I visited a supplier of sheet grippers today. They sell to one large packaging-machine builder, who reopens prices every year. They need thin-lip vacuum cups for picking single sheets of paper, film and foil, with lip diameters of 8, 10, 15 and 20 mm. They want about 100,000 of each size a year, at an average of EUR 0.20 a cup.

**Loads.** In a straight lift at 66.7 kPa below atmosphere, the working loads are 0.84, 1.31, 2.95 and 5.24 N by size. They rate a cup at a quarter of vacuum times full lip area.

**Sheets.**
- Film goes down to 0.05 mm. Once held, no patch wider than 4 mm may hang unsupported, and the film must not close the air hole.
- Stacks lie up to 4 degrees out of level. The machine presses each cup down with 1.5 N at most.
- Sheets are printed and glued later, so nothing may rub off that stops ink or glue.

**Surroundings.** 5 to 60 °C, with some oil mist.

**Fit.** All four sizes go on the gripper's existing stem:
- flat shoulder, 8 mm across
- shank 2.5 mm in diameter and 1.8 mm long
- head 3.8 mm in diameter and 0.4 mm long
- nose tapering at 30 degrees a side to a 1.8 mm tip
- air hole 1.2 mm

The lip may sit no more than 8 mm below the shoulder. Operators change cups by hand, wetted, with no tools. A cup should go on with 12 N at most and stay on up to 10 N.

**Our side.** We are a rubber moulding shop. Our toolroom turns its own moulds and our presses only open straight, so there are no side slides. The least wall we can fill depends on the compound, so check the press shop's table.

**Design reasoning**

**What the sheet and the stem ask for**

1. **Load cases.** The largest working load is 5.24 N, on the 20 mm cup. It passes from the sheet through skirt and neck into the head of the stem. The harder cases are light ones: closing a lip on film with 1.5 N, and doing so at 4 degrees.

2. **Room for the stem.** The stem reaches 1.8 + 0.4 + 1.0/tan 30° = 3.9 mm below its shoulder. Of the 8 mm allowed, about 4 mm is left for everything that has to flex.

**A flat cup, not a bellows**

3. **Layout.** A bellows follows slanted work well. Under the stem, though, it needs three walls of 0.8 mm, two gaps of about 1 mm and the hollow of the lip, which takes even the smallest size past 8 mm. Film would also be drawn into the fold. I choose a single shallow skirt under a neck, in one piece. The heights are 5.5, 6.0, 6.3 and 6.8 mm.

**Rubber that leaves the sheet printable**

4. **Material.** Our presses fill silicone down to 0.5 mm and NBR only to 0.8 mm. Bending stiffness goes with the cube of the wall, so at equal hardness the NBR skirt is (0.8/0.5)³ = 4 times as stiff. Silicone still loses, because its residue stops ink and glue from taking and the compound costs more. NBR stands oil mist and works up to about 70 °C. I use black NBR at 60 Shore A.

**A lip that closes with a light touch**

5. **Skirt.** A steady taper from the same root to the edge would be softer, but nearly all of it would be thinner than 0.8 mm. The skirt therefore keeps an even wall, 0.85 mm along the bore and about 0.8 mm square to the face. It thins only over the last millimetre, to an edge of 0.3 mm (sizes 8 and 20) or 0.4 mm (10 and 15).

6. **Sealing edge.** The face of the lip lies at 5 degrees to the work, so the outer corner lands first. Only the back of the edge is rounded. The sealing corner stays crisp, and no mould joint crosses the face.

7. **Stroke.** The skirt flattens by 0.35, 0.6, 1.0 and 1.3 mm by size before the sheet meets a flat rim, which is the stop.

**Waists for the two small cups**

8. **Why a waist.** The neck needs rubber round the stem's head. At 7.0 mm it has 1.85 mm outside the 3.3 mm groove; at 5 mm it would have 0.85 mm. A 7 mm neck, however, nearly covers an 8 mm lip and leaves 0.5 mm of free skirt. A waist of 5.0 mm gives 1.5 mm. On size 10 a 5.2 mm waist gives 2.4 mm instead of 1.5 mm.

9. **Slant.** The size 8 skirt alone follows about 3.2 degrees before its rim touches: 0.35 mm over 4.0 + 2.2 mm. The waist supplies the rest. The stem ends just above the waist in both cups, so the steel does not block the bend. The straight pull stresses the waist little: in size 10, 1.31 N on 18 mm² is 0.07 MPa. The bend governs, as the waist of size 8 is only about 0.3 mm high; its strain and fatigue life must be worked out before release.

10. **Sizes 15 and 20.** Their skirts follow about 5 degrees alone, so the 7.4 mm neck runs straight into the skirt. A 1.5 mm root fillet keeps the wall behind the floor recess near 0.9 mm. Without it, size 20 would have about 0.5 mm there.

**One socket for four cups**

11. **Grip and seal.** A 2.2 mm land stretches 14% on the 2.5 mm shank and seals there. It ends in a ledge 1.8 mm below the seating face, which hangs on the stem's head. At 5.24 N the shear through the land is 5.24/(π × 3.3 × 1.8) = 0.28 MPa. Below the ledge, a 0.6 mm groove and a 30 degree ramp bed the head and nose.

12. **Lead-in.** The nose opens the bore. Sizes 8 and 10 also have a 2.6 mm mouth, 0.5 mm deep, with a sloping step down to the land.

**Keeping film out of the air hole**

13. **Studs.** A bare recess in the large cups would leave 7.1 mm of film hanging. Eight studs of 1.3 mm, level with the rim, cut the widest free patch to about 3.6 mm. The small cups' recess is 4.0 mm, right on the limit, and six studs of 0.5 mm bring that to about 2.6 mm.

14. **Air under the sheet.** The tightest place is the port edge in the small cups: π × 1.6 × 0.3 = 1.5 mm². The stem's hole has 1.1 mm², so the studs do not throttle it.

**Getting an undercut cup out of a straight-opening mould**

15. **Process.** Compression moulding suits 100,000 a year of each size and leaves no gate mark. Each mould has three turned plates: the top forms the seating face, the middle forms the neck and the back of the skirt, and the bottom forms the whole suction face, with its stud pockets drilled. A headed pin forms the bore.

16. **Which way the pin leaves.** In sizes 15 and 20 the pin stands on the bottom plate, and the 2.2 mm throat stretches 50% over its 3.3 mm head. In the small cups that route would stretch the 1.6 mm port by 106%. There the pin hangs from the top plate and leaves through the 2.2 mm land.

17. **Small port.** A 1.6 mm port leaves 0.36 mm of steel between the pin's pilot hole and each stud pocket. A 2.2 mm port would leave 0.06 mm, which would break out.

18. **Waisted cups.** These leave the middle plate upward, neck first, so that the thin skirt folds through the waist opening and the thick neck need not squeeze through it. The shoulder's underside slopes 15 degrees, so the mould's rib thickens toward its root.

**Making**
- Place a weighed ring of NBR in each cavity, press and cure.
- Lift the top plate, then the middle plate.
- Strip straight cups off their pins. Draw waisted cups out by the neck, using release agent. It must be free of silicone and be washed off before packing, or the lip carries it to the sheet and ink and glue may not take; the wash adds labour.
- Deflash, then check lip and bore.

**Fitting and service**
- No parts are bought in. The stem, air line and valve belong to the gripper.
- Check the lip for nicks and the bore for flash.
- Wet the stem and push the cup on until the head drops into the groove and the neck meets the shoulder.
- Level the lips, then test vacuum and leakage.
- To replace a worn cup, pull it off by hand.

**Check against the brief**
- **Lip diameters and common stem:** met. The widest neck is 7.4 mm on the 8 mm shoulder.
- **Height:** met, 6.8 mm at most against 8 mm.
- **Working loads:** to be tested. The lip areas give the required ratings by the customer's rule, but the true margin is smaller than four, because the seal moves inward as the skirt flattens. I estimate that size 20 pulls off near 10 N without lip friction, about 1.9 times its load.
- **Unsupported film:** met once the skirt is drawn flat. The largest circle clear of rim and studs is 3.6 mm across, against 4 mm.
- **Air hole kept open:** to be tested. A flat sheet leaves enough room for the air, but thin film may sag between the studs.
- **4 degrees with 1.5 N:** to be tested. Size 8 is worst, at an estimated 1.1 N for 5 degrees.
- **Film of 0.05 mm:** to be tested first. The even 0.8 mm skirt is the main compromise.
- **Temperature and oil:** met by the choice of NBR, which stands oil mist and works from well below 5 °C to about 70 °C, against the 5 to 60 °C asked.
- **Clean sheets:** to be tested with the customer's ink and glue, and for black marks on white paper.
- **Fitting and holding force:** to be tested. I estimate under 10 N to push on and about 15 N to pull off.
- **Mouldability:** open. The lip edges, at 0.3 and 0.4 mm, are below the 0.8 mm that our presses fill in NBR. The press shop must clear them as a short taper, or they must be thickened and the closing force worked out again. Then a trial pressing must show that the thin lip edges fill and that the waisted cups leave the mould without tearing. Drawing them out by hand is also the labour to watch.
- **Price:** not costed. NBR, one-piece cups, a common socket and turned moulds serve it; the wash and the drawing by hand work against it, and must be costed against the EUR 0.20 average before release.

design.py (build123d, millimetres) builds the pieces and their assembly, and ends with product, the parts list, where each made piece names the folder of its shop programs. Its other words: bodies: what moves as one, the first standing still; order: each copy with the way it comes from, and how far; show: about six seconds of the product at work; stands: false if it is held, hung or bolted down; mounted: what a wall, door or bench holds; part_of: the larger machine; limbs: a latch, tab or flap that bends as part of its piece; carries: the load of its use; yearly: how many are made in a year; spec: the ratings, loads, sizes and flows of such a product; tools: tool points with their payload.

FILE: design.py
"""VP-P thin-lip vacuum cups for paper and film: sizes 8, 10, 15 and 20 in black NBR, 60 Shore A.

Each cup is built about its bore, with the lip on z = 0 and the neck upward.
"""
from math import pi, radians, tan
from types import SimpleNamespace as Sizes

from build123d import *


# Skirt and lip, all sizes. The skirt has an even wall of 0.8, the least that NBR fills, and thins to its edge across the lip.
# The edge lands first and seals; about 1 N lays the skirt flat.
SKIRT_WALL = 0.85  # measured along the bore; it crowns the back slightly at the heel of the lip
LIP_WIDTH = 1.0  # from edge to heel
LIP_ANGLE = 5  # degrees from the lip's face to the work; flatter than the dish, to keep the crown low
LIP_BLEND = 2  # radius at the heel, on face and back

# Socket, the same in all sizes, so that one holder takes any of the four.
# The tip finds the bore and the nose opens it; the land then seals on the shank, stretched by 14%, and the ledge hangs on the head.
# A wetted stem goes in with under 10 N and holds about 15 N, near three times the working load of size 20.
BORE_D = 2.2  # land and throat
LEDGE_DEPTH = 1.8  # from the seating face
GROOVE_D = 3.3  # the bore stretches by half as it leaves the core pin
GROOVE_LENGTH = 0.6  # to the start of the ramp
GROOVE_ROUND = 0.2  # leaves a flat ledge for the head
RAMP_ANGLE = 30  # degrees a side; beds the stem's nose, and leads a straight cup's throat over the core pin's head

# Studs, all sizes
STUD_ROUND = 0.1
STUD_DRAFT = 8  # degrees, widening toward the floor

# Waisted cups
WAISTED_NECK_LENGTH = 3.8
SHOULDER_ROUND = 0.3
SHOULDER_ANGLE = 15  # degrees; the underside slopes, so that the mould's rib in the waist thickens toward its root
WAIST_FILLET = 0.2
WAIST_TILT = 5  # degrees each way that waist and skirt give on slanted work
STEP_DEPTH = 0.5  # their wider mouth ends in a sloping step that leads the stem into the land
STEP_ANGLE = 30

# Straight-necked cups
ROOT_FILLET = 1.5  # keeps the wall behind the recess as thick as the skirt
BEVEL_ANGLE = 30

# Necks
SMALL_NECK = Sizes(d=7.0, mouth_d=2.6)
LARGE_NECK = Sizes(d=7.4, mouth_d=BORE_D)

# Floors. The work rests on the rim and the studs, which are level, and air passes between the studs.
# On the small floor the throat tapers to a narrower port, so that the studs stand clear of its edge
SMALL_FLOOR = Sizes(rim_d=4.4, recess_d=4.0, port_d=1.6, depth=0.3, fillet=0.2, studs=6, stud_d=0.5, stud_circle=2.9)
LARGE_FLOOR = Sizes(rim_d=8.0, recess_d=7.1, port_d=BORE_D, depth=0.5, fillet=0.3, studs=8, stud_d=1.3, stud_circle=4.7)

# Edges of the lips. The round is on the back; the sealing corner stays crisp.
FINE_EDGE = Sizes(height=0.3, round=0.1)
FULL_EDGE = Sizes(height=0.4, round=0.2)

# Cups. dish: from the lip plane to the rim, the stroke of the skirt; root: from the lip plane to where the back of the skirt
# meets the waist or neck; lead_in: the radius on the mouth; bevel: its width at the neck's end.
CUP_8 = Sizes(lip_d=8, height=5.5, dish=0.35, root=1.1, waist_d=5.0, lead_in=0.2, bevel=0,
              edge=FINE_EDGE, neck=SMALL_NECK, floor=SMALL_FLOOR)
CUP_10 = Sizes(lip_d=10, height=6.0, dish=0.6, root=1.4, waist_d=5.2, lead_in=0.2, bevel=0,
               edge=FULL_EDGE, neck=SMALL_NECK, floor=SMALL_FLOOR)
CUP_15 = Sizes(lip_d=15, height=6.3, dish=1.0, root=2.0, waist_d=None, lead_in=0.1, bevel=0.5,
               edge=FULL_EDGE, neck=LARGE_NECK, floor=LARGE_FLOOR)
CUP_20 = Sizes(lip_d=20, height=6.8, dish=1.3, root=2.2, waist_d=None, lead_in=0.3, bevel=0.1,
               edge=FINE_EDGE, neck=LARGE_NECK, floor=LARGE_FLOOR)

AT_8, AT_10, AT_15, AT_20 = (1.25, -0.1), (-7.8, -0.1), (-9.7, 12.8), (6.8, 12.6)
TURN_20 = 5

# Rating
VACUUM_KPA = 66.7
SAFETY_FACTOR = 4
STEM_BORE = 1.2  # the passage in the holder's stem
GRAVITY = 9.81


def skirt_outline(cup):
    """The skirt's corners in order: rim, heel of the lip on the face, sealing corner, back of the edge, heel on the back, root."""
    lip_r = cup.lip_d / 2
    heel_r, heel_z = lip_r - LIP_WIDTH, LIP_WIDTH * tan(radians(LIP_ANGLE))
    return [(cup.floor.rim_d / 2, cup.dish), (heel_r, heel_z), (lip_r, 0), (lip_r, cup.edge.height),
            (heel_r, heel_z + SKIRT_WALL), ((cup.waist_d or cup.neck.d) / 2, cup.root)]


def shoulder_z(cup):
    """Height of the shoulder above a waist."""
    return cup.height - WAISTED_NECK_LENGTH


def waist_top_z(cup):
    """Height at which the underside of the shoulder meets the waist."""
    return shoulder_z(cup) - (cup.neck.d - cup.waist_d) / 2 * tan(radians(SHOULDER_ANGLE))


def neck_end_z(cup):
    """Height at which the side of the neck ends, below any bevel."""
    return cup.height - cup.bevel * tan(radians(BEVEL_ANGLE))


def corner(section, point):
    """The section's vertex at that point."""
    return section.vertices().sort_by_distance((*point, 0))[0]


def waisted_section(cup):
    """Half section of the body: skirt, waist, shoulder and neck."""
    neck_r, skirt = cup.neck.d / 2, skirt_outline(cup)
    _, face_heel, _, lip_back, back_heel, root = skirt
    waist_top, shoulder = (cup.waist_d / 2, waist_top_z(cup)), (neck_r, shoulder_z(cup))
    with BuildSketch(Plane.XZ) as section:
        Polygon((0, cup.dish), *skirt, waist_top, shoulder, (neck_r, cup.height), (0, cup.height), align=None)
        fillet(corner(section, lip_back), cup.edge.round)
        fillet([corner(section, face_heel), corner(section, back_heel)], LIP_BLEND)
        fillet([corner(section, root), corner(section, waist_top)], WAIST_FILLET)
        fillet(corner(section, shoulder), SHOULDER_ROUND)
    return section.sketch


def straight_section(cup):
    """Half section of the body: the skirt blends into a straight neck with a bevelled end."""
    neck_r, skirt = cup.neck.d / 2, skirt_outline(cup)
    _, face_heel, _, lip_back, back_heel, root = skirt
    neck_top = (neck_r, neck_end_z(cup))
    seat_edge = (neck_r - cup.bevel, cup.height)
    with BuildSketch(Plane.XZ) as section:
        Polygon((0, cup.dish), *skirt, neck_top, seat_edge, (0, cup.height), align=None)
        fillet(corner(section, lip_back), cup.edge.round)
        fillet([corner(section, face_heel), corner(section, back_heel)], LIP_BLEND)
        fillet(corner(section, root), ROOT_FILLET)
        fillet(corner(section, seat_edge), cup.bevel)
    return section.sketch


def bore_section(cup):
    """Half section of the air passage: floor recess, throat, ramp, retaining groove, land and mouth."""
    bore_r, groove_r, mouth_r, recess_r = BORE_D / 2, GROOVE_D / 2, cup.neck.mouth_d / 2, cup.floor.recess_d / 2
    floor_z, ledge_z = cup.dish + cup.floor.depth, cup.height - LEDGE_DEPTH
    ramp_z, step_z = ledge_z - GROOVE_LENGTH, cup.height - STEP_DEPTH
    recess_corner = (recess_r, floor_z)
    throat_top = (bore_r, ramp_z - (groove_r - bore_r) / tan(radians(RAMP_ANGLE)))
    ramp_top, ledge_corner = (groove_r, ramp_z), (groove_r, ledge_z)
    step = [(bore_r, step_z - (mouth_r - bore_r) * tan(radians(STEP_ANGLE))), (mouth_r, step_z)] if mouth_r > bore_r else []
    mouth_top, mouth_edge = (mouth_r, cup.height - cup.lead_in), (mouth_r + cup.lead_in, cup.height)
    with BuildSketch(Plane.XZ) as section:
        with BuildLine():
            Polyline(mouth_edge, (0, cup.height), (0, 0), (recess_r, 0), recess_corner, (cup.floor.port_d / 2, floor_z),
                     throat_top, ramp_top, ledge_corner, (bore_r, ledge_z), *step, mouth_top)
            RadiusArc(mouth_top, mouth_edge, cup.lead_in)
        make_face()
        fillet([corner(section, ramp_top), corner(section, ledge_corner)], GROOVE_ROUND)
        fillet(corner(section, recess_corner), cup.floor.fillet)
    return section.sketch


def build_cup(cup, body_section):
    """A cup from its half section: body, air passage and studs."""
    floor, bore = cup.floor, bore_section(cup)
    with BuildPart() as part:
        revolve(body_section, Axis.Z)
        revolve(bore, Axis.Z, mode=Mode.SUBTRACT)
        with BuildSketch(Plane.XY.offset(cup.dish)):
            with PolarLocations(floor.stud_circle / 2, floor.studs):
                Circle(floor.stud_d / 2)
        extrude(amount=floor.depth, taper=-STUD_DRAFT)
        fillet(part.edges(Select.LAST).filter_by(GeomType.CIRCLE).group_by(Axis.Z)[0], STUD_ROUND)
    return part.part


def make_cup_8():
    return build_cup(CUP_8, waisted_section(CUP_8))


def make_cup_10():
    return build_cup(CUP_10, waisted_section(CUP_10))


def make_cup_15():
    return build_cup(CUP_15, straight_section(CUP_15))


def make_cup_20():
    return build_cup(CUP_20, straight_section(CUP_20))


def working_load(cup):
    """Newtons that a cup lifts from level work: 0.84, 1.31, 2.95 and 5.24 by size."""
    return round(VACUUM_KPA / 1000 * pi * cup.lip_d ** 2 / 4 / SAFETY_FACTOR, 2)


def waist(name, copy, cup, at):
    """The neck leans on the rubber of its waist while the lip stays sealed on the work."""
    middle, r = (cup.root + waist_top_z(cup)) / 2, cup.lip_d / 2
    return {"name": name, "of": copy, "box": [[-r, -r, middle], [r, r, middle + cup.height]],
            "at": [*at, middle], "axis": [0, 1, 0], "range": [-WAIST_TILT, WAIST_TILT]}


def air_way(cup, at, lip_up=False):
    """Air is drawn from the port in the floor to the mouth of the neck."""
    port, mouth = cup.dish + cup.floor.depth, cup.height - cup.lead_in
    if lip_up:
        port, mouth = cup.height - port, cup.height - mouth
    return {"of": "air", "bar": -VACUUM_KPA / 100, "in": [*at, port], "out": [*at, mouth], "bore": STEM_BORE}


if __name__ == "__main__":
    assembly = Compound(children=[
        Location((*AT_20, CUP_20.height), (180, 0, -TURN_20)) * make_cup_20(),  # Cup 20-1
        Location((*AT_15, 0)) * make_cup_15(),  # Cup 15-1
        Location((*AT_10, 0)) * make_cup_10(),  # Cup 10-1
        Location((*AT_8, 0)) * make_cup_8(),  # Cup 8-1
    ])

CUPS = {"Cup 20-1": CUP_20, "Cup 15-1": CUP_15, "Cup 10-1": CUP_10, "Cup 8-1": CUP_8}
LIP_CENTRES = {"Cup 20-1": [*AT_20, CUP_20.height], "Cup 15-1": [*AT_15, 0], "Cup 10-1": [*AT_10, 0], "Cup 8-1": [*AT_8, 0]}
BLACK_NBR = {"material": "rubber NBR", "finish": "black rubber"}

product = {
    "name": "VP-P thin-lip vacuum cups, 8, 10, 15 and 20 mm",
    "yearly": 100000,  # of each size, an estimate
    "part_of": "vacuum gripper of a pneumatic manipulator",
    "pieces": {
        "Cup 8": {"folder": "cup_8", **BLACK_NBR},
        "Cup 10": {"folder": "cup_10", **BLACK_NBR},
        "Cup 15": {"folder": "cup_15", **BLACK_NBR},
        "Cup 20": {"folder": "cup_20", **BLACK_NBR},
    },
    "bodies": {"cups": list(CUPS)},
    "stands": False,
    "mounted": list(CUPS),
    # A waist bends about any line across the bore, and is listed about one
    "limbs": [waist("Cup 8-waist", "Cup 8-1", CUP_8, AT_8), waist("Cup 10-waist", "Cup 10-1", CUP_10, AT_10)],
    "order": [
        {"put": ["Cup 15-1"]},
        {"put": ["Cup 20-1"], "from": [0, 0, 1], "travel": 10},
        {"put": ["Cup 10-1"], "from": [0, 0, 1], "travel": 10},
        {"put": ["Cup 8-1"], "from": [0, 0, 1], "travel": 10},
    ],
    "show": [
        {"move": {"Cup 8-waist": WAIST_TILT, "Cup 10-waist": WAIST_TILT}, "seconds": 1.5},
        {"move": {"Cup 8-waist": -WAIST_TILT, "Cup 10-waist": -WAIST_TILT}, "seconds": 3},
        {"move": {"Cup 8-waist": 0, "Cup 10-waist": 0}, "seconds": 1.5},
    ],
    "tools": [{"on": copy, "at": LIP_CENTRES[copy], "payload_kg": round(working_load(cup) / GRAVITY, 3)} for copy, cup in CUPS.items()],
    # The work pulls from the neck toward the lip, which is upward on the upturned size 20.
    "carries": [{"on": [copy], "newtons": working_load(cup), "way": [0, 0, 1 if cup is CUP_20 else -1]} for copy, cup in CUPS.items()],
    "spec": {
        "grams": 1.17,
        "flows": [air_way(CUP_8, AT_8), air_way(CUP_10, AT_10), air_way(CUP_15, AT_15), air_way(CUP_20, AT_20, lip_up=True)],
    },
}
